**Background**

Panel builders protect industrial branch circuits with rows of single pole miniature circuit breakers on a rail. They need an 8 A breaker with a slow (D) characteristic, for motors and transformers with a high inrush. It is switched by hand and opens by itself on overload or short circuit. The price is in the middle of the market, so cost per piece matters. Volume: 200,000 a year.

**Goals**

- Carry 8 A at 277 V AC, 60 Hz; interrupt 10 kA.
- Hold 9.04 A; trip within an hour at 11.6 A.
- Trip without delay at a current between 80 and 160 A.
- Trip even if the handle is held ON, and show the true state of the contacts.
- Open contacts at least 5 mm apart.
- Lose no more than 3 W at 8 A.
- Switch with one finger, at no more than 10 N, for 20,000 operations.

**Constraints**

- Rail: TH 35 to IEC 60715 (35 mm wide, lips 1 mm thick). The breaker comes off singly from the front, with a screwdriver, once dead and unwired. It must not slide down a vertical rail.
- Panel: 18 mm per pole; front 45 mm high, for a 46 mm window (DIN 43880).
- Height at most 135 mm. Depth at most 90 mm from the back to the handle, anywhere in its swing. Mass at most 200 g.
- Each end takes one copper wire of 0.75 to 35 mm², or a comb bar's pin (5 x 1.5 mm, 18 mm pitch). Tightening torque 3.5 N m, with a 1.2 x 6.5 mm blade.
- At least 25.4 mm through air between the wire entries of neighbouring breakers.
- A 12 mm test finger reaches nothing live.
- Ambient -25 to 55 °C. No servicing inside.

The designer's answer:

## What the brief loads

The supply peaks at 277 × √2 = 392 V, and the arc must be driven above that. The overload trip has to sit between 9.04 and 11.6 A, and the instant trip between 80 and 160 A. The terminals see the largest force: 3.5 N m on an M5 screw gives about 3.5 / (0.2 × 0.005) = 3.5 kN.

## Decisions

**1. Everything lies flat between two shells.** With 1.5 mm walls, 18 mm leaves 15 mm inside. A front-loaded box with an inner frame of 1.1 mm walls would leave 12.8 mm, and the arc chute alone needs 14.6 mm. So the case splits along its side. The base is 12.8 mm deep and takes the pieces from one direction; the cover closes it. Both are PA6-GF30 V0. Six rivets hold them, as nobody services the inside. A 1 mm lip on the base enters the cover, so that gas doesn't blow straight through the seam.

**2. Two sensors, one latch.** One oil-damped solenoid could cover both faults, but it would have to pull at 11.6 A instead of about 115 A. That takes some 95 turns instead of 9.6. In 1.3 mm wire this is ten layers, too thick for 15 mm. I use a bimetal for overload and a short coil for short circuit.

**3. Overload.** The bimetal, 31.2 x 6 x 0.61 mm, carries the current itself. At 7.5 milliohms it makes 0.48 W at 8 A. I estimate a rise of 1.65 mm at 10 A and a need of 1.85 mm to trip. As the rise follows the current squared, it trips near 10 × √(1.85/1.65) = 10.6 A. An M3 screw tilts the stainless bracket at its foot to set each breaker.

**4. Short circuit.** The plunger has a 3.2 mm air gap. Ignoring the iron, 9.6 turns at 80 A give 0.30 T and about 0.34 N on 9.3 mm² of pole; at 160 A, about 1.4 N. The return spring holds 0.6 N, so on steady current the plunger stays at 80 A and moves at 160 A. But 80 A AC crests at 113 A, which pulls about 0.68 N for a moment. Whether that frees the latch has to be worked out; if so, the plunger needs a stronger spring. A brass striker turns the trip lever, then drives its paddle against the contact carrier and knocks the contact open without waiting for the springs.

**5. A toggle that can let go.** A handle geared straight to the contact would open it as slowly as the hand moves, and a held handle would block a trip. Here handle and link form a toggle, 18° past dead centre when ON. The link pushes on a latch, not on the contact plate itself. When the trip lever frees the latch, the link runs loose wherever the handle is. The link thrusts 1.3 mm beside the latch's pin, and the prop holds the latch 7.4 mm from that pin, so of some 20 N only about 20 × 1.3 / 7.4 = 3.5 N rests on the prop.

**6. Contacts.** The carrier turns 18° and opens 5.7 mm. The plate turns 6° further than the carrier, which loads the contact spring and allows for wear. Less the opening spring, about 4 N remains at the tip, and an estimated 3.5 N once play is taken up. The green flag is moulded on the carrier, so it follows the contact and not the handle.

**7. Fourteen gaps for 392 V.** A double-break contact without a chute gives only two short arcs, some 60 V. Thirteen steel splitters between two runners make 14 gaps; at about 30 V each that is 420 V. Twelve splitters would give 390 V, just too little. Even thirteen leave only 7% on an estimate, so the voltage per gap has to be measured before the chute is released. Steatite liners keep the arc off the case. Gas leaves at the rear of the lower end, away from the operator.

**8. A cage that moves, a screw that stays.** A 35 mm² stranded wire is about 8 mm thick. If the screw itself travelled 8 mm, its head would stand 1.8 mm outside the shoulder when open. So the screw turns in place against the terminal plate and draws a steel cage forward. The cage opens 8.3 x 8.2 mm. An M4 screw would see about 1,150 MPa at its core; M5 sees about 550 MPa, and is hardened to class 10.9.

**9. Barriers as separate pieces.** Neighbouring wire holes lie only 9.8 mm apart. Side walls 14.2 mm high make the way through air at least 28.4 mm. Separate barriers can go on after calibration, whose key hole the upper one covers. Each carries a hinged screw cover. The deck round the wire hole stands 8.7 mm high: at 5.7 mm the cage's live tail would lie only 4.3 mm down the hole, within reach of a test finger's tip. The slider's end is long enough to bring its slot above this deck.

**10. Rail.** A fixed hook takes the upper lip. An acetal slider catches the lower one with 2.4 mm of travel, against 4.3 to 9.5 N. A 20° wedge on it jams against the lip, to keep the breaker from sliding. With the wire out, a screwdriver passes through the lower barrier's notches to the slider's slot.

Only pieces that carry current, flux, arc or concentrated load are metal or ceramic, which keeps mass down. The side faces also carry shallow sockets and notches for auxiliary units.

## Making 200,000 a year

- **Shells, barriers, screw covers, slider, window:** injection moulded. Ribs run along the pull with 0.6° draft; only the barrier and screw cover need side cores.
- **Handle (PA6-GF30), plate, carrier, trip lever, bobbin (PBT-GF30):** precision moulded; the carrier is moulded round the moving contact.
- **Terminals, contacts, bimetal, bracket, runner, yoke, latch, splitters:** cut from strip in dies. Each has one thickness and is flat or simply bent.
- **Cages:** stamped, closed, tapped through the lap (3.85 mm, nearly five turns), case hardened.
- **Terminal screws, pins, core, plunger, striker:** cold headed, so no undercuts.
- **Springs, link, coil:** wound or bent from wire.
- **Contact tip:** sintered silver-graphite (AgC 5) on a fine-silver back. **Liners:** pressed and fired. **Cheeks, label:** die cut.
- **Bought:** tubular rivets 2.5 x 17, coiled spring pins 1.5 x 14, M3 x 8 set screw, M3 nut, 1 mm² flexible lead.

## Assembly, from the open side

1. Load plunger, striker and spring into the bobbin; press in the core.
2. Braze the contact tip and the coil to the fixed contact, and the coil to the lower terminal; add yoke and bobbin.
3. Braze bracket to upper terminal; weld on bimetal, runner and the lead to the contact arm.
4. Stake the splitters into their cheeks.
5. Into the base: pins, handle spring, first liner, both sets with cages and screws, adjuster, chute, second liner, opening and contact springs.
6. Add plate with latch, trip lever and its spring, handle, link, window, slider.
7. Fit the cover and flare the rivets.
8. Calibrate, lock the screw with lacquer, test.
9. Fit barriers, screw covers with their hinge pins, and label.

## Check against the brief

| Target | Verdict |
|---|---|
| 18 mm wide, 45 mm front | Met as drawn: 18.0 and 45.0 mm. The width has no room for a plus tolerance, so the moulds must be held to the minus side |
| TH 35 rail, released from the front | Met: recess 35.4 mm; slot 1.8 mm for the blade |
| Stays on a vertical rail | To be tested: about 4 N of grip estimated, 1.7 N of weight |
| Height 135 mm | Met: 127 mm over the barriers |
| Depth 90 mm | Met: about 81 mm at mid swing, the worst place |
| Mass 200 g | Not shown yet: 175 g is specified, but the pieces' masses have to be added up |
| 8 A, loss 3 W | To be tested: specified at 2.5 W |
| 10 kA at 277 V | To be tested; only a type test can prove it |
| 9.04 / 11.6 A | To be tested: about 10.6 A estimated, set by the screw on each breaker |
| 80 to 160 A | To be tested: about 115 A estimated for steady current; the crests of AC are still to be worked out |
| Trips with the handle held; true indication | Met: with the handle at ON, the plate opens fully once the latch has swung to about 64° of its 67°; the flag turns with the contact |
| 5 mm gap | Met: 5.7 mm |
| 10 N at the handle | To be tested: under 5 N estimated |
| 20,000 operations | To be tested |
| Wires, comb pin, blade | Met for wires and blade: 8.3 x 8.2 mm opening, 6.7 mm for the blade at the narrowest place; only for a comb made to suit, as its bar has to lie on top of the barriers' side walls. Its pins must be about 32 mm long to reach through the cage, and insulated wherever a finger can touch them, through the notches and inside the barrier's hole to 6 mm below the deck. Hole and collar leave room for 0.4 mm of insulation all round, which a hole cut for the bare pin would not pass. All this adds to the comb's price, and the buyer has yet to say whether a special comb will do |
| 3.5 N m | To be tested: the cage should collapse only near 6 kN |
| 25.4 mm between wire entries | Met: at least 28.4 mm |
| Test finger | To be tested: the largest hole is 8.2 mm, and the live tail of the cage lies 7.3 mm down it. The finger's tip is tapered: taken as 4 mm in radius and widening 7° a side, it sinks 4 + (4.1 − 4/cos 7°)/tan 7° = 4.6 mm into such a hole, and about 5 mm with the notch for a comb's pin. That leaves some 2.3 mm |
| -25 to 55 °C | To be tested: nothing compensates the bimetal, so the overload trip comes earlier in heat and later in cold. The shift has to be worked out first |
| Middle price | Not costed; needs a cost per piece before release |

Trade-offs, the first two still open:

- Neighbouring screw heads lie only about 23 mm apart through air, behind their covers. I must ask the buyer whether the 25.4 mm applies to them too.
- The cage's soft core at full torque, the bracket and runner when calibrated far, and a screw cover forced past its stop all exceed 0.6 of yield. Their worst stresses have to be worked out, and a stronger material chosen where they come too near it.
- Friction takes an estimated 0.2 to 0.4 mm of the bimetal's movement, which scatters the overload trip: 0.2 mm is worth about 0.6 A of the 2.56 A window.
- The calibration nut is only 0.8 diameters thick.
- At 0.6° of draft, the shut-offs in the shell and barrier moulds will wear.

design.py (build123d, millimetres) builds the pieces and their assembly, and ends with product, the parts list, where each made piece names the folder of its shop programs. Its other words: bodies: what moves as one, the first standing still; joins: how the copies of a body hold; joints: a tree, each at 0 in the pose drawn; after: joints that move first; holds_by: the pair that keeps a setting, or hand, or load; stops: copies that meet at the end of a range; loops: pins that close a linkage; couples: gears, screws, belts and cables; followers: pushed along until they touch; springs: their two ends; order: each copy with the way it comes from, and how far; show: about six seconds of the product at work; stands: false if it is held, hung or bolted down; mounted: what a wall, door or bench holds; set: formed after fitting; limbs: a latch, tab or flap that bends as part of its piece; yearly: how many are made in a year; spec: the ratings, loads, sizes and flows of such a product; tools: tool points with their payload; harnesses: wires and cables with their ends, holds and runs, cut to length. Part 1 of 2:

FILE: design.py
"""Single-pole miniature circuit breaker: 8 A, D curve, 277 V AC, 10 kA."""
from math import acos, asin, cos, degrees, radians, sin, tan

from build123d import *


# Pieces lie on their side, as on the assembly line: X to the rear, Y up, Z across the width.
# The origin of the case is the middle of the rail's front face.
HEIGHT, HALF, SEAM = 127, 9, 3.8
END, NOSE, SHOULDER, FRONT, BACK = 40.5, 22.5, -44, -65, 5.5  # nose to DIN 43880
RAIL, RAIL_SLOT, CATCH, SLIDER_TRAVEL = 17.7, 1.2, 16, 2.4  # foot for the TH 35 rail, IEC 60715
WALL, RIB, LIP, DRAFT, PLAY = 1.5, 1.1, 1, 0.6, 0.1
FLOOR, NOSE_INSIDE, SHOULDER_INSIDE, BACK_INSIDE, PARTITION = HALF - WALL, 20.5, -42, BACK - WALL, 30
RIVETS = {(x, up * y): (6.6, 4.4) for x, y in ((-3.3, 34), (-40.3, 29)) for up in (1, -1)} | {(-10, 12): (10, 6), (-58, 11.5): (10, 6)}  # place: dish, bore
SOCKETS = {(-52, -17.7): (6, 4.4), (-5, -26.5): (6, 4.4)}  # for auxiliary units
RIVET_D, RIVET_SEAT, SLEEVE, SKIRT = 2.5, 7.6, 6.3, 2.2  # round each rivet the cover's skirt laps the base's sleeve, for creepage
SCREEN, SCREEN_TOP = [(-1.05, -25), (-1.05, -19.4), (-1.35, -19.1), (-1.35, 23.3)], 6.2  # reaches into the cover: 6.3 of creepage from runner and bracket to rail
WINDOW_LOW, WINDOW_HIGH, WINDOW_LEFT = 0.3, 3, -1
LABEL_AT, LABEL, LABEL_SEAT = (-31.2, 2.5), (29.5, 33, 0.1), HALF - 0.15

# Barriers and screw covers
BARRIER_FOOT, DECK, BARRIER_STEP = END + PLAY, 8.7, 15.1  # so high that a finger's tip stays off the cage's live tail
LUG_FRONT, LUG_GAP, BARRIER_FRONT, BARRIER_BACK = -45.5, 4.2, -42, 1.5
HINGE, HINGE_L, KNUCKLE, FLAP_T, FLAP_SWING = Vector(-43.5, 43.3), 14, 2, 1.3, 115
HINGE_D, LUG_BORE, FLAP_BORE = 1.62, 1.53, 1.58  # ISO 8751 pin 1.5 as supplied: fast in the lugs, a friction fit in the screw cover
FRONT_HOOK, REAR_HOOK, BARB, VENT = -39.5, -1.1, 0.8, -3.9  # the faces that carry the barbs; the vent's front edge
HOOKS = ((-6, -3, FRONT_HOOK, -1), (3, 6, FRONT_HOOK, -1), (-3.65, 3.65, REAR_HOOK, 1))  # from and to across, face, the way the barb points

# Handle and lock; places on the lock are about its pivot, with the breaker ON
SPINDLE, DRUM, CHEEK, CHEEK_STEP, STEM, SWING = Vector(-60.5, -11.5), 7.6, 10.2, 8.9, 1.9, 84
PIVOT, PIN_D, PIN_L, BOSS_D = Vector(-43, 6), 2, 15.5, 4.2
PLATE_OPEN, CARRIER_OPEN, TRIP_SWING = 24, 18, 7.5  # a gap of 5.7; the plate's further degrees are overtravel
LATCHED, LATCH_SWING, PLATE_SWING = 11, 67, 28  # at OFF the latch is drawn well back from the trip lever's prop, so that it resets whatever the play
CARRIER_Z, PLATE_Z, LEVER_Z, HUBS_Z, DRUM_Z = (-3.5, -0.9), (1, 2.6), (2.7, 4.3), (-5.2, 6), 3.6
POST_R, POST_ANGLE, POST_D, LATCH_PIN_D = 7, 63, 3, 1.6
PROP_R, OVERLAP, EYE_R, LATCH_HALF, BELLY = 7.8, 0.8, 4.2, 2.35, -3.2  # the link thrusts 1.3 beside the latch's pin, so a sixth of its load reaches the prop
LINK_WIRE, LINK_LEGS, LINK_BEND, CRANK_R, CRANK_ANGLE = 1.4, (5.8, 4.2), 1.8, 6, 131  # ON lies 18 degrees past dead centre
FLAG_ANGLE, NOTCH_ANGLE = 192, 24
TAKE_UP, DEAD_CENTRE = 7, 70  # of the handle: the latch meets the prop; the tripped toggle passes centre
TRIP_STROKE, TRIP_BOW, BIMETAL_SWING = 1.35, 3.3, 5.5  # plunger and bimetal have freed the latch by then, with travel to spare
HANDLE_SPRING_Z, TRIP_SPRING_Z = -4.1, 4.7

# Current path: middle lines of the bent strips
THICK, THIN, RUNNER_T, STRIP_W = 1.21, 0.91, 0.76, 7.4  # stock gauges
SCREW_Y, TONGUE, CAGE_W, CAGE_T, CAGE_TRAVEL, MOUTH = 34.8, -21.3, 8, 1.9, 8, 8.2  # for 35 mm2
SCREW_D, SCREW_PITCH, SCREW_L, HEAD_D, HEAD_H, DRIVER = 5, 0.8, 13.5, 8, 2.4, 6.8  # room for a 1.2 x 6.5 blade, ISO 2380
HEAD_X, JAW, POCKET_BACK, COLLAR = TONGUE - THICK / 2 - SCREW_L, TONGUE + THICK / 2, -9.8, 5.2
BIMETAL_AT, BIMETAL, ARM_T = Vector(-2.5, 17.5, -1.1), (31.2, 0.61, 6), 1.52  # 7.5 milliohms: it rises about 1.65 under the finger at 10 A
FOOT, FOOT_SLOPE, SEAT_Y, SEAT_RIBS, SEAT_TOPS = BIMETAL_AT.X - 3, tan(radians(4)), 27.9, (-28, -23.7), (-0.5, 1.8)  # the bimetal's welded foot; the ribs that grip terminal and bracket
TIP_AT, TIP, CHUTE_FRONT = Vector(-23.5, 1.5), (4, 1, 4), -28.3
BRACKET_Y, RUNNER_Y, ANVIL_Y = BIMETAL_AT.Y + BIMETAL[1] + RUNNER_T / 2, BIMETAL_AT.Y - RUNNER_T / 2, TIP_AT.Y - THICK / 2
LAP = Vector(SEAT_RIBS[0] - 0.6, SEAT_Y - (THICK + RUNNER_T) / 2)
UPPER_TERMINAL = [(TONGUE, 38.8), (TONGUE, SEAT_Y), (LAP.X, SEAT_Y)], THICK, STRIP_W, 1.2
BRACKET = [(LAP.X, LAP.Y), (-20.5, LAP.Y), (FOOT - 5, BRACKET_Y + 5 * FOOT_SLOPE), (FOOT, BRACKET_Y), (BIMETAL_AT.X, BRACKET_Y)], RUNNER_T, STRIP_W, 1
LOWER_TERMINAL = [(TONGUE, -38.8), (TONGUE, -26), (CHUTE_FRONT, -26), (CHUTE_FRONT, -19)], THICK, STRIP_W, 1.2
FIXED_CONTACT = [(CHUTE_FRONT, -16), (CHUTE_FRONT, ANVIL_Y), (-14.9, ANVIL_Y), (-25.8, ANVIL_Y - 6.8)], THICK, STRIP_W, 1.2
ARC_RUNNER = [(-2.45, -22.5), (-2.45, -2.7), (-17.5, 8.5), (-17.5, 15.2), (FOOT, RUNNER_Y), (BIMETAL_AT.X, RUNNER_Y)], RUNNER_T, STRIP_W, 1
YOKE = [(-31.1, -3.45), (-41.3, -3.45), (-41.3, -20.15), (-31.1, -20.15)], THIN, 10, 0.5
CAGE_FLOOR, CAGE_SIDE = THICK / 2 + MOUTH + CAGE_T / 2, (MOUTH + PLAY + CAGE_T) / 2
CAGE = [(-1.75, 3.3), (-1.75, -CAGE_SIDE), (CAGE_FLOOR, -CAGE_SIDE), (CAGE_FLOOR, CAGE_SIDE), (-3.7, CAGE_SIDE), (-3.7, -5)], CAGE_T, CAGE_W, 1
GUARD = [(CAGE_FLOOR, CAGE_W / 2), (CAGE_FLOOR, 6.2), (16.1, 6.2)], CAGE_T, 6.2, 1  # the cage's tail shuts the mouth behind it
MOUTH_BACK = JAW + MOUTH + CAGE_T + 0.15
ADJUSTER = Vector(-7.2, 22.6)  # screwed in, it tilts the bimetal toward the trip lever; drawn at about 10.5 A

# Magnetic trip and arc chute. The pull frees the latch from about 115 A; the last 1.25 of the stroke knocks the contact 14 degrees open.
COIL_AT, COIL_R, COIL_WIRE, COIL_PITCH, COIL_TURNS, LEAD_TOE = Vector(-35.6, -18.8), 4, 1.3, 1.45, 9.5, 20
LEAD_BEND, LEAD_TAIL = 1.6, 3
LEAD_L = (CHUTE_FRONT - (THICK + COIL_WIRE) / 2 - COIL_AT.X - COIL_R * sin(radians(LEAD_TOE))) / cos(radians(LEAD_TOE))
CORE_Y, CORE_L, CORE_COLLAR, AIR_GAP, PLUNGER_L, POCKET, BOBBIN_D = YOKE[0][0][1] - THIN / 2, 4.1, 0.8, 3.2, 9.5, 4.8, 6.4
PLUNGER_Y = CORE_Y - CORE_L - AIR_GAP
YOKE_HOLES = {YOKE[0][0][1]: 3.2, YOKE[0][-1][1]: BOBBIN_D + PLAY}
CHUTE_AT, SPLITTERS, SPLITTER_PITCH, SPLITTER_T = Vector(-15.25, -14), 13, 1.8, 0.76
CHUTE_L, CHUTE_H, CHUTE_HALF, CHEEK_T, TAB, TAB_HEAD = 24.5, 14, 5.7, 1, 4, (5, 0.6)
SPLITTER_X, SLOT = [(k - (SPLITTERS - 1) / 2) * SPLITTER_PITCH for k in range(SPLITTERS)], (SPLITTER_T + PLAY, TAB + PLAY)
LINER_TOP, LINER_T, HOOD, SLOT_WALL = 5.1, 1.2, 15.3, -27.8  # the arc's room: a ceramic liner each side, a wall above, a slotted wall in front
CUT = Mode.SUBTRACT


def turned(point, angle):
    return Vector(point).rotate(Axis.Z, angle)


def polar(radius, angle):
    return turned((radius, 0), angle)


CRANK, LATCH_PIN, POST = polar(CRANK_R, CRANK_ANGLE), Vector(-PROP_R, PROP_R), polar(POST_R, POST_ANGLE)
PEG, PADDLE, FINGER, CASE_PEG = Vector(7.5, 0), Vector(9.2, -6.8), Vector(11.2, 13.1), Vector(10, -1.5)  # the case's peg lies in reach beside the drum
PLATE_STOP, BLOCK_TOP, BLOCK_END = PIVOT + turned((12.5, 2.3), FLAG_ANGLE + PLATE_OPEN), 2.6, 10.8
SPRING_SEAT, CONTACT_SEAT, SLIDER_SEAT = Vector(-9, 1.5, -2.2), Vector(7.2, BLOCK_TOP, 0.6), Vector(1.1, -32)  # the opening spring's as at OFF
LINK = PIVOT + turned(LATCH_PIN + turned((0, -EYE_R), -LATCHED), PLATE_OPEN) - SPINDLE - CRANK

# Coil springs: wire, outside, active coils, free and fitted length
OPENING_SPRING = 0.5, 3.6, 11, 15.8, NOSE_INSIDE - PIVOT.Y - SPRING_SEAT.Y
CONTACT_SPRING = 0.6, 3.4, 5.5, 8.5, 7  # leaves 3.5 N on the contacts
PLUNGER_SPRING = 0.2, 2.1, 13, 11, AIR_GAP + 4
SLIDER_SPRING = 0.4, 2.6, 11, 12, 10
# Torsion springs: wire, mean radius, pitch, whole turns, the peg under each leg (place, diameter), degrees of preload
HANDLE_SPRING = 0.4, 3.2, -0.46, 6, (CRANK, 1.6), (CASE_PEG, 2), 90
TRIP_SPRING = 0.3, 2.6, 0.4, 2, (turned(POST, PLATE_OPEN), POST_D), (turned(PEG, PLATE_OPEN), 1.6), 20


def outline(*corners):
    """A polygon; a third number rounds that corner."""
    with BuildSketch() as sketch:
        Polygon(*[tuple(c)[:2] for c in corners], align=None)
        for x, y, radius in (c for c in corners if isinstance(c, tuple) and len(c) == 3):
            fillet(sketch.vertices().sort_by_distance((x, y))[0], radius)
    return sketch.sketch


def symmetric(*corners):
    """The corners, followed by their mirror image in X."""
    return [*corners, *[(-x, *rest) for x, *rest in corners[::-1]]]


def rect(x0, x1, y0, y1):
    return outline((x0, y0), (x1, y0), (x1, y1), (x0, y1))


def disc(diameter, at=(0, 0)):
    with BuildSketch() as sketch, Locations(at):
        Circle(diameter / 2)
    return sketch.sketch


def band(width, *points):
    """A round-ended rib or arm along the points."""
    with BuildSketch() as sketch:
        for a, b in zip(map(Vector, points), map(Vector, points[1:])):
            SlotCenterPoint((a + b) / 2, b, width)
    return sketch.sketch


def sector(radius, thickness, middle, span):
    with BuildSketch() as sketch:
        Circle(radius)
        Circle(radius - thickness, mode=CUT)
        add(outline((0, 0), polar(2 * radius, middle - span / 2), polar(2 * radius, middle + span / 2)), mode=Mode.INTERSECT)
    return sketch.sketch


def prism(sketch, z0, z1, taper=0):
    """A sketch extruded from z0 to z1; with a taper it narrows on the way."""
    solid = Solid.extrude(Pos(Z=z0) * sketch.face(), (0, 0, z1 - z0))
    return solid.draft(solid.faces().filter_by(Plane.XY, reverse=True), Plane((0, 0, z0), z_dir=(0, 0, z1 - z0)), taper) if taper else solid


def slab(sketch, z0, z1, taper=0, mode=Mode.ADD):
    add(prism(sketch, z0, z1, taper), mode=mode)


def revolved(*corners):
    with BuildPart() as part:
        revolve((Plane.XZ * outline(*corners)).face(), Axis.Z)
    return part.part


def strip_edge(points, thickness, radius):
    """A bent strip seen on its edge; radius is that of its middle line."""
    with BuildSketch() as sketch:
        with BuildLine():
            FilletPolyline(*points, radius=radius)
        trace(line_width=thickness)
    return sketch.sketch.clean()


def strip(points, thickness, width, inside):
    with BuildPart() as part:
        slab(strip_edge(points, thickness, inside + thickness / 2), -width / 2, width / 2)
    return part.part


def bent_wire(path, diameter):
    with BuildPart() as part:
        with BuildSketch(Plane(path @ 0, z_dir=path % 0)):
            Circle(diameter / 2)
        sweep(path=path, is_frenet=True)
    return part.part


# ---- Case ----

def label_edge(grow=0):
    with BuildSketch() as sketch:
        RectangleRounded(LABEL[0] + 2 * grow, LABEL[1] + 2 * grow, 1 + grow)
    return sketch.sketch


def side_recesses(side):
    """The rivet dishes, and the sockets, notches and rebates that auxiliary units clip to. The left side is alike"""
    face, seat = side * HALF, side * RIVET_SEAT
    cuts = [Pos(at) * revolved((0, face), (dish / 2, face), (dish / 2 - 0.1, face - side * 0.4), (bore / 2, face - side * 0.7), (bore / 2 - 0.1, seat), (0, seat))
            for at, (dish, bore) in (RIVETS | SOCKETS).items()]
    cuts += [prism(band(3.2, (-62, 19.4), (-62, 23)), face, face - side * 0.7), prism(band(3, (SHOULDER, 37), (SHOULDER, 38.5)), face, face - side * 1.2)]
    for up in (1, -1):
        cuts += [prism(rect(-63.3, -42.5, up * 21.2, up * 23), face, face - side * 0.5),
                 prism(band(3, *[SPINDLE + polar(r, 180 + up * NOTCH_ANGLE) for r in (9.7, 12)]), face, face - side * 1.8)]
    if side > 0:
        cuts.append(prism(Pos(LABEL_AT) * label_edge(0.3), face, LABEL_SEAT))
    return cuts


def case_form(side):
    """The solid outside of the base (side -1) or the cover (side 1)."""
    def front(up):
        return [(SHOULDER, up * END), (SHOULDER, up * 28.3), (SHOULDER + 0.5, up * 28), (SHOULDER + 0.5, up * 24.6), (SHOULDER, up * 24.3),
                (SHOULDER, up * NOSE), (-57.7, up * NOSE), (-57.7, up * 22.1), (FRONT, up * 22.1, 1.3)]
    with BuildPart() as part:
        with BuildSketch(mode=Mode.PRIVATE) as profile:
            add(outline((0, RAIL), (RAIL_SLOT, RAIL), (BACK, 19.2), (BACK, 27), (2, END), *front(1), *front(-1)[::-1],
                        (1.7, -END), (1.7, -44), (BACK, -44), (BACK, -19.6), (4.7, -18.5), (RAIL_SLOT, -RAIL), (0, -RAIL)))
            add(disc(2 * CHEEK, SPINDLE))
        slab(profile.sketch, SEAM, side * HALF, DRAFT)
        chamfer(part.faces().sort_by(Axis.Z)[-(side > 0)].edges(), 0.25)
        slab(outline((RAIL_SLOT, 19), (RAIL_SLOT, CATCH + 0.3), (1.7, CATCH - 0.2), (2.7, CATCH - 0.2), (4.6, 19.5)), SEAM, side * FLOOR, DRAFT)  # rail hook
        add(side_recesses(side), mode=CUT)
    return part.part


def case_inside(grow=0):
    with BuildSketch() as sketch:
        add(outline((-WALL, 19.5), (BACK_INSIDE, 20.5), (BACK_INSIDE, 26.8), (0.8, END - WALL),
                    (SHOULDER_INSIDE, END - WALL), (SHOULDER_INSIDE, NOSE_INSIDE), (FRONT + WALL, NOSE_INSIDE, 0.6),
                    (FRONT + WALL, -NOSE_INSIDE, 0.6), (SHOULDER_INSIDE, -NOSE_INSIDE), (SHOULDER_INSIDE, WALL - END),
                    (BACK_INSIDE, WALL - END), (BACK_INSIDE, -19.5), (-WALL, -19.5)))
        if grow:
            offset(amount=grow, kind=Kind.INTERSECTION)
    return sketch.sketch


def lip(play):
    """The base's edge reaches into the cover, so that no gas blows through the seam"""
    with BuildSketch() as sketch:
        add(case_inside(0.7 + play))
        add(case_inside(-2 * play), mode=CUT)
        add([disc(d - 4 * play, at) for d, at in ((18, SPINDLE), (4, (3.8, -18.6)), *[(6.9, at) for at in RIVETS])], mode=CUT)
    return [prism(face, SEAM, SEAM + LIP + 2 * play) for face in sketch.faces()]


def case_ribs(side):
    """Each rib's top and its line"""
    x, y, cover = ADJUSTER.X, ADJUSTER.Y, side > 0
    spring, bobbin = PIVOT + SPRING_SEAT, PLUNGER_Y - PLUNGER_L - 1.6
    over, under = (CHUTE_AT.Y + way * ((CHUTE_H + RIB) / 2 + PLAY) for way in (1, -1))
    short = 1.2 if cover else PLAY  # a rib of the cover that passes the seam stops short of the base's walls
    ribs = [(SEAM, (x - 3.4, PARTITION), (x - 3.4, y - 0.65), (x + 3.4, y - 0.65), (x + 3.4, y + 2.9)), (SEAM, (x - 3.3, y + 3), (4.3, y + 3)),  # nut pocket
            (side * 3.3, (x, y - 0.5), (x, y + 2.9)),
            (SEAT_TOPS[cover], (SEAT_RIBS[0], PARTITION - short), *[(at, 24.4) for at in SEAT_RIBS], (SEAT_RIBS[1], PARTITION - short)),  # seat of terminal and bracket
            *[(side * SEAM, (at, SEAT_Y), (at, PARTITION - PLAY)) for at in SEAT_RIBS],
            (SEAM, (-24.6, PLAY - PARTITION), (-24.6, -23.8), (-17, -23.8), (-12, PLAY - PARTITION)),  # leads the gas past the lower terminal to the vent
            (SEAM, (-1.05, -19), (-1.05, -35), (0.55, -36.9), (0.55, -39.3)), (SEAM, (-1, SLIDER_SEAT.Y - 0.5), (1.8, SLIDER_SEAT.Y - 0.5)),  # slider's channel
            (side * 1.5, SLIDER_SEAT + (0, SLIDER_SPRING[4] - SLIDER_TRAVEL - 0.5), SLIDER_SEAT + (0, 1.7)),  # guides its spring, and stops it
            (side * SEAM, (-1.2, over), (CHUTE_FRONT, over), (CHUTE_FRONT, under), (-1.2, under)),  # chute's pocket
            (side * SEAM, (-39.6, bobbin + PLAY), (-39.6, -2.4)), (side * SEAM, (-43, -11.5), (-39.7, -11.5)),  # yoke's seat
            (side * 1.5, (SHOULDER_INSIDE + short, bobbin), (-33, bobbin)),  # keeps the bobbin and its core in the yoke
            (LINER_TOP, (TIP_AT.X, 0.1), (TIP_AT.X, -4.2)), (LINER_TOP, (-28, -1), (-20.2, -1)),  # carries the fixed contact inside its loop, out of the arc
            (side * 2.7, (-2.65, under), (-4.3, under)), (LINER_TOP, (-4.8, 0.4), (-10.5, 4.65)),  # hold the runner, whose loop gives for calibration
            (LINER_TOP, (SLOT_WALL, HOOD), (-18.8, HOOD)), (side * 1.4, (SLOT_WALL, 2.6), (SLOT_WALL, HOOD - short)),  # shield bimetal and lock from the arc
            (side * LINER_TOP, (-24.5, 3), (-24.5, 12.5), (-19, 12.5), (-19, 6.5), (-5.5, -3.5), (-17, -3.5)),  # liner's bed
            (side * 6.7, (-60, -1), (-52, -1)),  # keeps the link in its eyes
            (spring.Z + side * 2, (spring.X, 18.8), (spring.X, 17.4))]
    for way in (1, -1):
        y, captive = way * SCREW_Y, HEAD_X - HEAD_H - 0.8
        ribs += [(SEAM, (-38.3, way * PARTITION), (POCKET_BACK, way * PARTITION), (POCKET_BACK, way * 39.3)),  # terminal's pocket
                 (side * (CAGE_SIDE + CAGE_T / 2 + 0.2), (HEAD_X + 0.8, y), (POCKET_BACK - PLAY, y)),  # guides the cage
                 (SEAM, (HEAD_X + 0.65, way * PARTITION), (HEAD_X + 0.65, way * 39.3)),  # under the screw's head: takes the screwdriver's push
                 (side * DRIVER / 2, (captive, y - 0.9), (captive, y + 0.9)), (side * DRIVER / 2, (captive - PLAY, y), (-42.3, y)),  # keep the screw captive
                 (SEAM, (spring.X + way * 2.6, 21), (spring.X + way * 2.6, 18.5))]  # opening spring's pocket
    return ribs


def strip_seat(side):
    """Pinches the lap of terminal and bracket, so that no load on the wire reaches the bimetal"""
    low, high, top = LAP.Y - RUNNER_T / 2 + 0.045, SEAT_Y + THICK / 2 - 0.045, SEAT_TOPS[side > 0]
    return [prism(rect(LAP.X - 1, TONGUE, low, high), top, side * (STRIP_W / 2 + PLAY)), prism(rect(LAP.X - 1, TONGUE, low - 0.3, high + 0.3), top, top + side * 0.6, 35)]


def end_openings(side):
    """The openings that reach into both shells"""
    cuts = [(outline((VENT - 1.6, -38.5), (VENT, -39.5), (VENT, -41), (REAR_HOOK + PLAY, -41), (REAR_HOOK + PLAY, -38.5)), FLOOR)]  # the chute's vent
    for up in (1, -1):
        cuts += [(rect(JAW - PLAY, MOUTH_BACK, up * 38.5, up * 41), COLLAR + PLAY),  # wire mouth: 35 mm2, or a comb's pin
                 (rect(FRONT_HOOK - PLAY, FRONT_HOOK + RIB + BARB + 0.3, up * 38.5, up * 41), HOOKS[1][1] + 2 * PLAY)]
    return [prism(edge, SEAM + LIP * (side < 0), side * depth, DRAFT) for edge, depth in cuts]


def shell(side):
    """What base and cover share."""
    floor, cover = side * FLOOR, side > 0
    bosses = ((SPINDLE, BOSS_D if cover else 5.4, side * (DRUM_Z + 0.2)), (PIVOT, BOSS_D, HUBS_Z[cover] + side * 0.15))  # the thick one is the handle spring's arbor
    with BuildPart() as part:
        add(case_form(side))
        add([*[prism(room, SEAM, floor, DRAFT) for room in (case_inside(), disc(14.2, SPINDLE), band(2.2, SPINDLE + CRANK, SPINDLE + CRANK + LINK / 3), rect(1, 4.1, -45, -END))],
             prism(rect(-75, FRONT, -25, 2) - disc(2 * CHEEK_STEP, SPINDLE), SEAM, side * 5.8, DRAFT)], mode=CUT)
        add([prism(band(RIB, *line), floor, top, DRAFT) for top, *line in case_ribs(side)])
        add([prism(disc(bore + 2, at), floor, side * 6.1) for at, (_, bore) in (RIVETS | SOCKETS).items()])
        if cover:
            add([prism(disc(6.65, at) & case_inside(-2 * PLAY), SEAM, SKIRT) for at in RIVETS] + [prism(disc(6.75, at), floor, SEAM, DRAFT) for at in RIVETS])
        else:
            add([prism(disc(6.95, at) & case_inside(), SEAM, SKIRT - PLAY) for at in RIVETS], mode=CUT)
            add([Pos(at) * revolved((0, floor), (2.47, floor), (2.33, SLEEVE - 0.35), (2.15, SLEEVE), (0, SLEEVE)) for at in RIVETS])
        add([prism(disc(d, at), floor, top, DRAFT) for at, d, top in bosses])
        add([prism(disc(RIVET_D + 0.45, at), SLEEVE, side * HALF, DRAFT) for at in RIVETS]
            + [prism(disc(PIN_D + (PLAY if cover else -0.02), at), top, side * PIN_L / 2 + (0.4 if cover else 0)) for at, _, top in bosses]
            + [prism(disc(1.2, SPINDLE + polar(CHEEK_STEP - 0.05, 180 + up * NOTCH_ANGLE)), SEAM, side * HALF) for up in (1, -1)], mode=CUT)  # for a sealing wire
        add([prism(disc(PIN_D + 0.7, at), top, top + side * 0.5, 45) for at, _, top in bosses], mode=CUT)
        slots = [(strip_edge(points, thickness + 0.3, inside + thickness / 2), width) for points, thickness, width, inside in (LOWER_TERMINAL, FIXED_CONTACT, ARC_RUNNER, YOKE)]
        slots.append((rect(JAW - THICK - 0.15, JAW + 0.15, PARTITION - 1, PARTITION + 1), STRIP_W))
        add([prism(edge, 0 if cover else LINER_TOP, side * (width / 2 + PLAY), DRAFT) for edge, width in slots], mode=CUT)
        add(strip_seat(side) + side_recesses(side), mode=CUT)
    return part.part


def make_base():
    with BuildPart() as part:
        add(shell(-1))
        add(lip(0) + [prism(band(RIB, *SCREEN), -FLOOR, SCREEN_TOP, DRAFT)])
        add([prism(Pos(PIVOT) * Rot(Z=CARRIER_OPEN) * rect(8.6, 8.6 + WALL, BLOCK_TOP - 0.04, 11.6), -FLOOR, -1.4, DRAFT),  # stops the carrier
             prism(disc(2.55, PLATE_STOP), -FLOOR, PLATE_Z[1] - PLAY, DRAFT),  # stops the plate, with a buttress behind it
             prism(band(RIB, PLATE_STOP, PLATE_STOP + polar(5, FLAG_ANGLE + PLATE_OPEN + 90)), -FLOOR, PLATE_Z[1] - PLAY, DRAFT),
             prism(disc(2, SPINDLE + CASE_PEG), -FLOOR, -4.6)])
        openings = [disc(2 * DRUM + 0.6, SPINDLE),
                    outline(*[SPINDLE + turned((along, way * (STEM + 0.05)), 180 + way * SWING / 2) for along, way in ((4, 1), (16, 1), (16, -1), (4, -1))]),  # handle's stops
                    rect(0.5, 4.1, -20, -17), rect(1.6, 4.1, -41, -38),  # slider
                    rect(ADJUSTER.X - 1.7, ADJUSTER.X + 1.7, 21, ADJUSTER.Y), rect(ADJUSTER.X - 1.7, ADJUSTER.X + 1.7, ADJUSTER.Y + 2.3, 27),
                    rect(REAR_HOOK - RIB - BARB - 0.3, REAR_HOOK + PLAY, 38.5, 41)]
        for up in (1, -1):
            openings += [rect(-45, -41.5, up * (SCREW_Y - DRIVER / 2), up * (SCREW_Y + DRIVER / 2 + PLAY)),  # screwdriver
                         outline(*[(x, up * y) for x, y in ((MOUTH_BACK - 0.2, 38.5), (MOUTH_BACK + 1, 39.8), (VENT - 1, 39.8), (VENT - 1, 41), (MOUTH_BACK - 0.2, 41))][::up]),  # cage's tail
                         rect(-45, SHOULDER + 0.7, up * (NOSE + PLAY), up * 25.6)]  # lets a nail under the screw cover's lip
        add([prism(opening, SEAM + LIP, -SEAM, DRAFT) for opening in openings] + end_openings(-1), mode=CUT)
        slab(rect(ADJUSTER.X - 1.1, ADJUSTER.X + 1.1, 38.5, 41), SEAM + LIP, -1.1, DRAFT, CUT)  # for the calibration key, with the terminal shut
        add([prism(rect(HEAD_X - 0.5, HEAD_X + 2, y - 2.8, y + 2.8), SEAM, -2.75, DRAFT) for y in (SCREW_Y, -SCREW_Y)], mode=CUT)  # screw's shank
        slab(outline((FRONT - 1, WINDOW_LOW - 0.2), (FRONT + 2, WINDOW_LOW + 0.4), (FRONT + 2, WINDOW_HIGH - 0.4), (FRONT - 1, WINDOW_HIGH + 0.2)),
             SEAM + LIP, WINDOW_LEFT, DRAFT, CUT)
    return part.part


def make_cover():
    with BuildPart() as part:
        add(shell(1))
        add(lip(PLAY) + end_openings(1) + [prism(disc(4.95, at), SKIRT, SLEEVE + PLAY, DRAFT) for at in RIVETS], mode=CUT)
        slab(band(RIB + PLAY, *SCREEN), SEAM, SCREEN_TOP + 2 * PLAY, mode=CUT)
        slab(disc(7, min(RIVETS)), SKIRT, SEAM + 0.9, mode=CUT)  # the latch swings under the front rivet's boss
    return part.part


def make_window():
    low, high, inside = WINDOW_LOW + PLAY, WINDOW_HIGH - PLAY, FRONT + WALL + PLAY
    with BuildPart() as part:
        slab(outline((FRONT + PLAY, low), (inside, low + 0.3), (inside, low - 0.7), (inside + 1, low - 0.7), (inside + 1, high + 0.7),
                     (inside, high + 0.7), (inside, high - 0.3), (FRONT + PLAY, high)), WINDOW_LEFT + PLAY, SEAM - PLAY)
    return part.part


def make_label():
    with BuildPart() as part:
        extrude(label_edge(), LABEL[2])
    return part.part


def hook_windows():
    """The room over the barbs, through which they are moulded."""
    with BuildPart() as part:
        for x0, x1, face, way in HOOKS:
            slab(rect(x0 - 0.15, x1 + 0.15, face - way * 0.08, face + way * 1.15), DECK, -WALL - 2 * PLAY, DRAFT)
    return part.part


def lug_slots():
    with BuildPart() as part, Locations((-7.3, LUG_FRONT + 0.7, 3.2), (7.3, LUG_FRONT + 0.7, 3.2)):
        Box(0.8, 1.4, 2.4)
    return part.part


def hinge_bore():  # open at one side, for the pin
    with BuildPart() as part, Locations((-HALF, HINGE.X, HINGE.Y - BARRIER_FOOT)):
        Cylinder(LUG_BORE / 2, HALF + HINGE_L / 2 + 0.3, rotation=(0, 90, 0), align=(Align.CENTER, Align.CENTER, Align.MIN))
    return part.part


def make_barrier():
    """Stands upright, as on the top of the case."""
    top, under, mouth = HEIGHT / 2 - BARRIER_FOOT, DECK - 1.2, MOUTH / 2 + PLAY
    with BuildPart() as part:
        slab(outline((HALF, BARRIER_BACK), (-HALF, BARRIER_BACK), (-HALF, LUG_FRONT, 0.4), (-LUG_GAP, LUG_FRONT, 0.4), (-LUG_GAP, BARRIER_FRONT), (LUG_GAP, BARRIER_FRONT),
                     (LUG_GAP, LUG_FRONT, 0.4), (HALF, LUG_FRONT, 0.4)), DECK, 0, DRAFT)
        slab(rect(-LUG_GAP - 0.1, LUG_GAP + 0.1, -42.3, -40), 0, 4.5, DRAFT, CUT)  # room for the screw cover's knuckle, and no higher
        slab(rect(-7.8, 7.8, -40.9, -8.3), 0, under, DRAFT, CUT)
        slab(rect(-7.8, 7.8, -7.3, 0.3), 0, under, DRAFT, CUT)  # the vent's gas is walled off from the terminal and the front
        with Locations((0, LUG_FRONT, 0)):  # the screw cover swings past here
            Box(2 * HALF, 0.7, 0.7, rotation=(45, 0, 0), mode=CUT)
        slab(rect(-8.7, 8.7, BARRIER_FRONT, 0), DECK, top, DRAFT)
        slab(rect(-HALF, HALF, -39, 0), DECK, BARRIER_STEP, DRAFT)
        for bay in (rect(-7.6, 7.6, -40.9, -28.6), rect(-7.6, 7.6, -27.6, -8.3), outline(*symmetric((7.6, -7.3), (7.6, -1.5), (6.2, -1.5), (6.2, -1.1)))):
            slab(bay, top, DECK, DRAFT, CUT)
        for y0, y1, *edge in ((-43, -40, (3.5, DECK + 1), (7.45, DECK + 9.8), (7.55, top)),  # the notch in each cross wall
                              (-30, -6, (4, DECK + 0.8, 2), (7.55, top)),
                              (-2, 1, (3.9, DECK), (4.1, top))):
            with BuildSketch(Plane.XZ.offset(-y1)):
                add(outline(*symmetric(*edge)))
            extrude(amount=y1 - y0, mode=CUT)
        slab(outline(*symmetric((COLLAR, JAW - 1.7), (COLLAR, -7.8), (4.5, -7.8), (4.5, VENT))), under, 0, DRAFT)  # collar round the wire and the cage's tail
        slab(outline(*symmetric((mouth, JAW - PLAY), (mouth, MOUTH_BACK), (3.5, MOUTH_BACK), (3.5, VENT - 1))), 0, under, DRAFT, CUT)
        for way in (1, -1):
            slab(rect(way * mouth, way * (COLLAR - 0.08), JAW + PLAY, MOUTH_BACK - 2 * PLAY), 0, -WALL)  # spigots in the case's mouth
        slab(rect(-3.1, 3.1, JAW - 0.6, JAW + 2), DECK, 2, DRAFT, CUT)  # a comb's pin in 0.4 of insulation, which ends above the cage's tail
        slab(rect(-3, 3, JAW - 0.5, JAW + 2), 2, 1.5, 45, CUT)  # leads a thin wire on into the case's mouth
        for hole in (disc(MOUTH, (0, JAW + MOUTH / 2)), rect(-2.6, -1.6, -37.6, -35),  # passes a wire, but no finger
                     rect(-7.3, -4.6, -7, -1.8), rect(4.6, 7.3, -7, -1.8), rect(-2.6, 2.6, VENT + PLAY, REAR_HOOK - 1.2)):  # three ports let the gas out by the rear bay
            slab(hole, under, DECK, mode=CUT)
        for x0, x1, face, way in HOOKS:
            slab(rect(x0, x1, face - way * RIB, face + way * BARB), under, -2.8, DRAFT)
            chamfer(part.edges().filter_by(Axis.X).sort_by_distance(((x0 + x1) / 2, face + way, -2.8))[0], BARB)
        add([hook_windows(), lug_slots(), hinge_bore()], mode=CUT)
    return part.part


def hinge_eye():
    """Tight on its pin, so that the screw cover stays open or shut."""
    return Cylinder(FLAP_BORE / 2, 2 * HALF, rotation=(0, 90, 0), mode=Mode.PRIVATE)


def make_screw_cover():
    """Lies face up, with the hinge along X."""
    tongue, plate, tab = LUG_GAP - 0.2, 29.3 - HINGE.Y, 24.8 - HINGE.Y
    edge = [(tongue, 0), (tongue, -3.2), (8.9, -3.2, 0.4), (8.9, plate, 0.8), (3.5, plate), (3.5, tab)]
    with BuildPart() as part:
        slab(outline(*symmetric(*edge)), KNUCKLE, KNUCKLE - FLAP_T)
        chamfer(part.edges().filter_by(Axis.X).sort_by_distance((0, tab, 0))[0], 0.5)  # a lip for the nail
        slab(rect(-3.5, 3.5, tab + 1.2, tab + 2.4), KNUCKLE - FLAP_T, 0)  # rests in the shoulder's groove
        slab(rect(-tongue, tongue, -KNUCKLE, 0), KNUCKLE, 0)
        Cylinder(KNUCKLE, 2 * tongue, rotation=(0, 90, 0))
        add(hinge_eye(), mode=CUT)
    return part.part


def make_slider():
    seat, step, tip = SLIDER_SEAT.Y + SLIDER_SPRING[4], SLIDER_SEAT.Y - 1.5, SLIDER_TRAVEL - RAIL - PLAY
    profile = outline((0.65, -19.5), (0.65, -17.8), (RAIL_SLOT, -16.3),  # the spring drives this wedge behind the rail's lip, so that the breaker stays put
                      (RAIL_SLOT, tip), (1.7, tip), (3.85, tip - 2.3), (3.85, -49),  # catch with its lead-in
                      (5.4, -49), (5.4, -55), (1.8, -55), (1.8, -53), (3.4, -53), (3.4, -51.2), (1.8, -51.2),  # slot for a screwdriver
                      (1.8, step), (2.5, step), (2.5, seat), (-0.3, seat), (-0.3, -19.5))
    with BuildPart() as part:
        for side in (1, -1):
            slab(profile, 0, side * (SEAM - 0.15), DRAFT)
        with Locations((SLIDER_SEAT.X, seat - 1)):
            Cone(0.8, 0.6, 2.2, rotation=(90, 0, 0))
    return part.part


# ---- Handle and lock ----

def make_handle():
    ribs = [Vector(12.7, -1.4) + turned((0.33 * k, 0.2 * (k % 2)), 90 - SWING / 2) for k in range(11)]
    grip = outline((10.6, -1.4), *ribs, (14, STEM, 0.5), (10.6, STEM))
    stem = outline((6.5, -STEM), (9, -STEM), (11, -1.3), (11, STEM), (6.5, STEM))
    down = Rot(Z=180 + SWING / 2)
    with BuildPart() as part:
        for side in (1, -1):
            slab(disc(2 * DRUM), 0, side * DRUM_Z, DRAFT)
            slab(down * stem, 0, side * DRUM_Z, DRAFT)
            slab(down * grip, 0, side * 8.8, DRAFT)
            slab(down * disc(1.3, (12.2, 0.3)), side * 8.8, side * 5, DRAFT, CUT)  # takes the pin that couples an auxiliary unit
            slab(disc(2 * DRUM - 3.2) - disc(5) - band(3.8, (0, 0), CRANK), side * DRUM_Z, side * 0.9, mode=CUT)
        slab(disc(1.6, CRANK), -DRUM_Z, -5.4)
        slab(disc(PIN_D + 0.15), -DRUM_Z, DRUM_Z, mode=CUT)
        slab(disc(LINK_WIRE + 0.15, CRANK), 0, DRUM_Z, mode=CUT)
    return part.part


def make_link():
    long, short = LINK_LEGS
    with BuildLine() as path:
        FilletPolyline((0, 0, 0), (0, 0, long), (LINK.length, 0, long), (LINK.length, 0, long - short), radius=LINK_BEND)
    return bent_wire(path.wire(), LINK_WIRE)


def stop_lug(width, post_angle):
    """An arm that lies against the plate's post."""
    return band(width, (0, 0), polar(POST_R, post_angle + degrees(asin((width + POST_D) / 2 / POST_R))))


PAD = Rot(Z=CARRIER_OPEN - PLATE_OPEN) * Pos(CONTACT_SEAT.X, CONTACT_SEAT.Y + CONTACT_SPRING[4])
FAN, FAN_TOP = Pos(LATCH_PIN) * sector(EYE_R + 2.2, EYE_R + 1, -70, 116), LINK_LEGS[0] - LINK_LEGS[1] - 0.35  # the floor under the link's leg


def make_plate():
    """Turns on the main pivot. Its pad drives the carrier through the contact spring; its post stops the carrier and the trip lever."""
    middle, latch_stop = sum(PLATE_Z) / 2, LATCH_PIN + turned((LATCH_HALF + 0.92, -4), LATCH_SWING - LATCHED)
    latch_rest = LATCH_PIN + turned((-LATCH_HALF - 0.72, -5.7), -LATCHED)  # places the latch's eye for the link
    with BuildPart() as part:
        for arm in (band(4.4, (0, 0), LATCH_PIN), band(3.1, (0, 0), POST), band(4, POST - (1, 0), LATCH_PIN), outline((0, 0), POST, LATCH_PIN), disc(2.8, latch_stop),
                    band(2.2, LATCH_PIN, polar(10.5, FLAG_ANGLE), polar(14.7, FLAG_ANGLE)), band(1.6, latch_rest, latch_rest + (2.4, -1.2)),
                    PAD * outline((-7.5, -3.2), (-3.3, -3.2), (-2.2, 0.1, 0.4), (1, 0.1), (1, 1.6), (-3, 3, 2), (-6, 2, 3))):
            slab(arm, *PLATE_Z)
        slab(disc(5.2), middle, PLATE_Z[1])
        slab(disc(5.2), middle, CARRIER_Z[1] + PLAY, DRAFT)
        with Locations(PAD * Pos(0, -0.4, CONTACT_SEAT.Z)):
            Cone(1, 0.7, 1, rotation=(90, 0, 0))
        slab(disc(4, LATCH_PIN) + FAN + band(2, LATCH_PIN, polar(10.5, FLAG_ANGLE)), FAN_TOP, 0)
        slab(Pos(LATCH_PIN) * sector(EYE_R + 1.05, 2.1, -75, 110), FAN_TOP, PLATE_Z[1], mode=CUT)  # the link's leg swings in this groove
        for peg in (disc(1.8, latch_stop), disc(1.4, latch_rest)):
            slab(peg, PLATE_Z[1], LEVER_Z[1])
        slab(PAD * band(1.5, (-4.2, -3.4), (-3.1, 0.84), (-1.2, 0.84)), middle, -0.7)  # ties the pad to the post
        for post_end, pad_end, blade_end in ((-3, -1, -0.7), (5.8, PLATE_Z[1], 4.2)):
            slab(PAD * band(1.7, (-1.4, 0.84), (1.2, 0.84)), middle, pad_end, DRAFT)
            slab(disc(POST_D + 0.04, POST), middle, post_end, DRAFT)
            slab(sector(16, 1.1, FLAG_ANGLE + 1, 16), middle, blade_end)  # shows when the carrier's flag has left the window
        slab(disc(PIN_D + 0.15), *HUBS_Z, mode=CUT)
        slab(disc(LATCH_PIN_D - 0.015, LATCH_PIN), 0, PLATE_Z[1], mode=CUT)  # the pin is knurled
    return part.part


LATCH_EDGE = [(x - PROP_R, y, radius) for x, y, radius in (  # the flat of its tooth bears on the end of the prop
    (LATCH_HALF, 10.15, 2.3), (-LATCH_HALF, 10.15, 2.3), (-LATCH_HALF, 0.9, 1), (0, -0.14, 0.25), (0, 1.3, 0.4), (LATCH_HALF, 1.3, 1.8))]
LATCH_HOLES = [(LATCH_PIN_D + PLAY, LATCH_PIN), (LINK_WIRE + 0.15, LATCH_PIN - (0, EYE_R))]


def make_latch():
    with BuildPart() as part:
        with BuildSketch():
            add(outline(*LATCH_EDGE))
            add([disc(*hole) for hole in LATCH_HOLES], mode=CUT)
        extrude(amount=THICK)
    return part.part


def make_trip_lever():
    """Its prop holds the latch on a face that is square to the pivot. The bimetal lifts its finger;
    the striker hits its paddle, and drives that on, flat against the carrier's belly."""
    lost = PLATE_OPEN + TRIP_SWING - CARRIER_OPEN
    paddle = outline((3.6, PADDLE.Y), PADDLE, turned((10.2, BELLY), -lost), turned((4.6, BELLY), -lost))
    with BuildPart() as part:
        for arm in (disc(4.8), rect(-PROP_R, 0, -1.3, OVERLAP), stop_lug(1.7, POST_ANGLE), band(2.2, (0, 0), PEG, FINGER), band(2.8, (0, 0), (4.6, -5.3)), paddle):
            slab(arm, *LEVER_Z)
        slab(rect(-PROP_R, 2.4 - PROP_R, -1.3, OVERLAP), LEVER_Z[0] - 0.9, LEVER_Z[1] + 0.4)  # wider than the latch by all the end float
        slab(disc(BOSS_D), LEVER_Z[1], HUBS_Z[1])
        slab(paddle, LEVER_Z[0], -1.3, DRAFT)
        slab(disc(1.8, FINGER), LEVER_Z[0], -1.3, DRAFT)
        slab(disc(1.6, PEG), LEVER_Z[1], 6.6)
        slab(disc(PIN_D + 0.15), *HUBS_Z, mode=CUT)
    return part.part


ARM_FACE = TIP_AT.Y + TIP[1] - PIVOT.Y
ARM_EDGE = [(5, -2, 0.6), (8.5, -1.3, 2), (15, -1.3, 2), (17.6, ARM_FACE, 2), (21.6, ARM_FACE, 2), (24.4, -0.6, 0.8), (23, 0.4, 0.8), (16, 1.8, 2), (8.5, 1, 2), (5, 1.6, 0.6)]


def make_moving_contact():
    with BuildPart() as part:
        extrude(outline(*ARM_EDGE), ARM_T / 2, both=True)
    return part.part


def make_carrier():
    """Moulded round the dovetail of the moving contact; its front arm is the green flag."""
    flag = FLAG_ANGLE - CARRIER_OPEN
    with BuildPart() as part:
        for arm in (band(4, (0, 0), (5, 0)), stop_lug(3.4, POST_ANGLE + PLATE_OPEN - CARRIER_OPEN), band(2.6, (0, 0), polar(17.5, flag)),
                    Rot(Z=-CARRIER_OPEN) * rect(SPRING_SEAT.X - 1.9, SPRING_SEAT.X + 1.9, -2, SPRING_SEAT.Y)):
            slab(arm, *CARRIER_Z)
        slab(disc(5), SPRING_SEAT.Z, CARRIER_Z[1])
        slab(disc(5), SPRING_SEAT.Z, HUBS_Z[0], DRAFT)
        for block_end, flag_end in ((CARRIER_Z[0], CARRIER_Z[0]), (2.3, 4.2)):
            slab(outline((3.2, BELLY, 0.6), (BLOCK_END, BELLY, 0.6), (BLOCK_END, BLOCK_TOP, 0.6), (5.45, BLOCK_TOP, 0.6), (3.2, 0.2, 0.6)), SPRING_SEAT.Z, block_end, DRAFT)
            slab(sector(19.1, 1.1, flag + 1, 14), SPRING_SEAT.Z, flag_end, DRAFT)
        with Locations(Rot(Z=-CARRIER_OPEN) * Pos(SPRING_SEAT + (0, 0.4)), Pos(CONTACT_SEAT + (0, 0.4))):
            Cone(1, 0.7, 1, rotation=(-90, 0, 0))
        slab(disc(PIN_D + 0.15), *HUBS_Z, mode=CUT)
        add(make_moving_contact(), mode=CUT)
    return part.part


def torsion_legs(wire, radius, pitch, turns, first, second, preload):
    """Where the coils begin, how far they run and how long each leg is, so that the legs lie on their pegs."""
    leans = [degrees(acos((radius + (wire + d) / 2) / at.length)) for at, d in (first, second)]
    start, end = (Vector(1, 0).get_signed_angle(at, Vector(0, 0, 1)) + lean for (at, _), lean in ((first, leans[0]), (second, -leans[1])))
    return start, (end - start) % 360 + 360 * turns, [at.length * sin(radians(lean)) + 1.2 for (at, _), lean in zip((first, second), leans)]


def torsion_path(spring):
    start, angle, legs = torsion_legs(*spring)
    radius, pitch = spring[1:3]
    with BuildLine() as path:
        coils = Helix(abs(pitch), abs(pitch) * angle / 360, radius)
        Line(coils @ 0 - polar(legs[0], 90), coils @ 0)
        Line(coils @ 1, coils @ 1 + polar(legs[1], angle + 90))
    return (path.wire() if pitch > 0 else path.wire().mirror(Plane.XY)).rotate(Axis.Z, start)


def make_handle_spring():
    return bent_wire(torsion_path(HANDLE_SPRING), HANDLE_SPRING[0])


def make_trip_spring():
    return bent_wire(torsion_path(TRIP_SPRING), TRIP_SPRING[0])


def coil_spring(wire, outside, coils, free, fitted):
    return revolved((outside / 2 - wire, 0), (outside / 2, 0), (outside / 2, fitted), (outside / 2 - wire, fitted))


def make_opening_spring():
    return coil_spring(*OPENING_SPRING)


def make_contact_spring():
    return coil_spring(*CONTACT_SPRING)


def make_plunger_spring():
    return coil_spring(*PLUNGER_SPRING)


def make_slider_spring():
    return coil_spring(*SLIDER_SPRING)


# ---- Headed pieces: half sections ----
LATCH_PIN_SECTION = [(0, 0), (0.6, 0), (LATCH_PIN_D / 2, 0.35), (LATCH_PIN_D / 2, 4.05), (1.5, 4.05), (1.5, 4.45), (1.3, 4.65), (0, 4.65)]
PIVOT_PIN_SECTION = [(0, 0), (0.75, 0), (PIN_D / 2, 0.4), (PIN_D / 2, PIN_L - 0.25), (0.75, PIN_L), (0, PIN_L)]
CORE_SECTION = [(0, -CORE_L), (2.1, -CORE_L), (2.365, 0.5 - CORE_L), (2.365, -CORE_COLLAR), (3.1, -CORE_COLLAR), (3.1, 0),  # its collar lies between bobbin and yoke
                (1.55, 0), (1.55, THIN - 0.3), (1.25, THIN), (0, THIN)]
PLUNGER_SECTION = [(0, -PLUNGER_L), (1.85, -PLUNGER_L), (2.15, 0.3 - PLUNGER_L), (2.15, 0), (1.2, 0), (1.2, -POCKET), (0, -POCKET)]
STRIKER_SECTION = [(0, 0), (0.95, 0), (1.1, 0.2), (1.1, 0.8), (0.75, 0.8), (0.75, 14.5), (0.55, 14.7), (0, 14.7)]
SCREW_HEAD, SCREW_SLOT, CORE_BORE = [(HEAD_D / 2, 0), (HEAD_D / 2, HEAD_H - 0.3), (HEAD_D / 2 - 0.2, HEAD_H), (0, HEAD_H)], (1.3, 1.1), 1.7


def make_latch_pin():
    return revolved(*LATCH_PIN_SECTION)


def make_pivot_pin():
    return revolved(*PIVOT_PIN_SECTION)


def make_core():
    with BuildPart() as part:
        add(revolved(*CORE_SECTION))
        Hole(CORE_BORE / 2)
    return part.part


def make_plunger():
    return revolved(*PLUNGER_SECTION)


def make_striker():
    return revolved(*STRIKER_SECTION)


def make_terminal_screw():
    with BuildPart() as part:
        add(revolved((0, -SCREW_L), (SCREW_D / 2, -SCREW_L), (SCREW_D / 2, 0), *SCREW_HEAD))
        slab(rect(-HEAD_D, HEAD_D, -SCREW_SLOT[0] / 2, SCREW_SLOT[0] / 2), SCREW_SLOT[1], HEAD_H, mode=CUT)
    return part.part


# ---- Current path, magnetic trip and arc chute ----

def make_cage():
    """Box clamp to IEC 60999, opening to 8.3 x 8.2; the M5 thread runs through both lapped ends."""
    with BuildPart() as part:
        add(strip(*CAGE))
        add(strip(*GUARD), rotation=(90, 0, 0))
        Cylinder(SCREW_D / 2, SCREW_L, rotation=(0, 90, 0), mode=CUT)
    return part.part


def make_upper_terminal():
    return strip(*UPPER_TERMINAL)


def make_bracket():
    return strip(*BRACKET)


def make_lower_terminal():
    return strip(*LOWER_TERMINAL)


def make_fixed_contact():
    return strip(*FIXED_CONTACT)


def make_arc_runner():
    return strip(*ARC_RUNNER)


def make_contact_tip():
    with BuildPart() as part:
        Box(*TIP, align=(Align.CENTER, Align.MIN, Align.CENTER))
        chamfer(part.edges().group_by(Axis.Y)[-1], 0.2)
    return part.part


def make_bimetal():
    with BuildPart() as part:
        Box(*BIMETAL, align=(Align.MAX, Align.MIN, Align.CENTER))
    return part.part


def make_yoke():
    with BuildPart() as part:
        add(strip(*YOKE))
        for y, diameter in YOKE_HOLES.items():
            with Locations((COIL_AT.X, y)):
                Cylinder(diameter / 2, 2, rotation=(90, 0, 0), mode=CUT)
    return part.part


def coil_path():
    """About Z. Both leads run to the rear (+Y), toed in; their stripped tails turn away from the winding to lie on their strips."""
    with BuildLine() as path:
        turns = Helix(COIL_PITCH, COIL_PITCH * (COIL_TURNS + LEAD_TOE / 180), COIL_R, mode=Mode.PRIVATE).rotate(Axis.Z, 180 - LEAD_TOE)
        add(turns)
        for end, up in ((turns @ 0, -1), (turns @ 1, 1)):
            knee = end + polar(LEAD_L, 90 + up * LEAD_TOE)
            FilletPolyline(end, knee, knee + (0, 0, up * (LEAD_BEND + LEAD_TAIL)), radius=LEAD_BEND)
    return path.wire()


def make_coil():
    return bent_wire(coil_path(), COIL_WIRE)


BOBBIN_FLOOR = -CORE_L - AIR_GAP - PLUNGER_L
BOBBIN_BORE = [(2.35, -CORE_COLLAR), (2.35, -CORE_L), (2.23, BOBBIN_FLOOR), (0.75, BOBBIN_FLOOR), (0.75, BOBBIN_FLOOR - 1)]  # vented under the plunger


def make_bobbin():
    flange = YOKE[0][-1][1] - THIN / 2 - CORE_Y - PLAY
    return revolved(*BOBBIN_BORE, (3.8, BOBBIN_FLOOR - 1), (3.8, flange), (BOBBIN_D / 2, flange), (BOBBIN_D / 2, -CORE_COLLAR))


def splitter_edge(*tab_end):  # the V draws the arc in
    side = [(CHUTE_HALF, CHUTE_H / 2, 0.5), (CHUTE_HALF, TAB / 2), *tab_end]
    return [(0, -1, 0.8), *symmetric((3.8, CHUTE_H / 2, 0.5), *side, *[(x, -y, *rest) for x, y, *rest in side[::-1]])]


def make_splitter():
    """With its tabs spread over the cheeks."""
    x, (width, height) = CHUTE_HALF + CHEEK_T, TAB_HEAD
    with BuildPart() as part:
        extrude(outline(*splitter_edge((x, TAB / 2), (x, width / 2), (x + height, width / 2, 0.4))), SPLITTER_T / 2, both=True)
    return part.part


def make_chute_cheek():
    with BuildPart() as part:
        with BuildSketch():
            RectangleRounded(CHUTE_L, CHUTE_H, 0.5)
            with GridLocations(SPLITTER_PITCH, 0, SPLITTERS, 1):
                Rectangle(*SLOT, mode=CUT)
        extrude(amount=CHEEK_T / 2, both=True)
    return part.part


def make_arc_liner():
    """Lies on the edges of fixed contact and runner, and keeps the arc off the case."""
    front, top = SLOT_WALL + 0.8, HOOD - 0.8
    with BuildPart() as part:
        extrude(outline((front, ANVIL_Y, 0.5), (-19.3, ANVIL_Y, 1), (-19.3, -2.2, 1), (-22.6, -4.2, 0.5), (-22.6, -5.55, 0.5), (-2.15, -5.55, 0.5),
                        (-2.15, -2.55, 0.5), (-17.1, 8.6, 1), (-17.1, top, 0.5), (front, top, 0.5)), LINER_T / 2, both=True)
    return part.part

# ---- Standard parts ----

def make_rivet():
    """Tubular rivet, flared after fitting."""
    edge = [(RIVET_D / 2, RIVET_SEAT), (2, RIVET_SEAT), (2, RIVET_SEAT + 0.4, 0.3), (RIVET_D / 2 - 0.3, RIVET_SEAT + 0.4, 0.4)]
    return revolved(*edge, *[(r, -z, *rest) for r, z, *rest in edge[::-1]])


def make_hinge_pin():
    with BuildPart() as part:
        Cylinder(HINGE_D / 2, HINGE_L, align=(Align.CENTER, Align.CENTER, Align.MIN))
        chamfer(part.edges().filter_by(GeomType.CIRCLE), 0.15)
        Hole(HINGE_D / 2 - 0.2)
    return part.part


def make_calibration_screw():
    with BuildPart() as part:
        add(revolved((0, -8), (1.15, -8), (1.5, -7.65), (1.5, 0), (0, 0)))
        with BuildSketch():
            RegularPolygon(0.75, 6, major_radius=False)
        extrude(amount=-2, mode=CUT)
    return part.part


def make_calibration_nut():
    with BuildPart() as part:
        with BuildSketch():
            RegularPolygon(2.75, 6, major_radius=False)
            Circle(1.5, mode=CUT)
        extrude(amount=2.4)
    return part.part


MIDDLE = Pos(Z=HEIGHT / 2)
UPRIGHT = MIDDLE * Plane.YZ.location  # stands the pieces up from their side
ENDS = (MIDDLE, MIDDLE * Rot(Y=180))  # the upper and the lower end are alike


def point(at, across=0):
    """A place of the side view in the product's frame."""
    at = Vector(at)
    return Vector(at.Z + across, at.X, at.Y + HEIGHT / 2)


if __name__ == "__main__":
    lock, arm = UPRIGHT * Pos(PIVOT) * Rot(Z=PLATE_OPEN), UPRIGHT * Pos(PIVOT) * Rot(Z=CARRIER_OPEN)
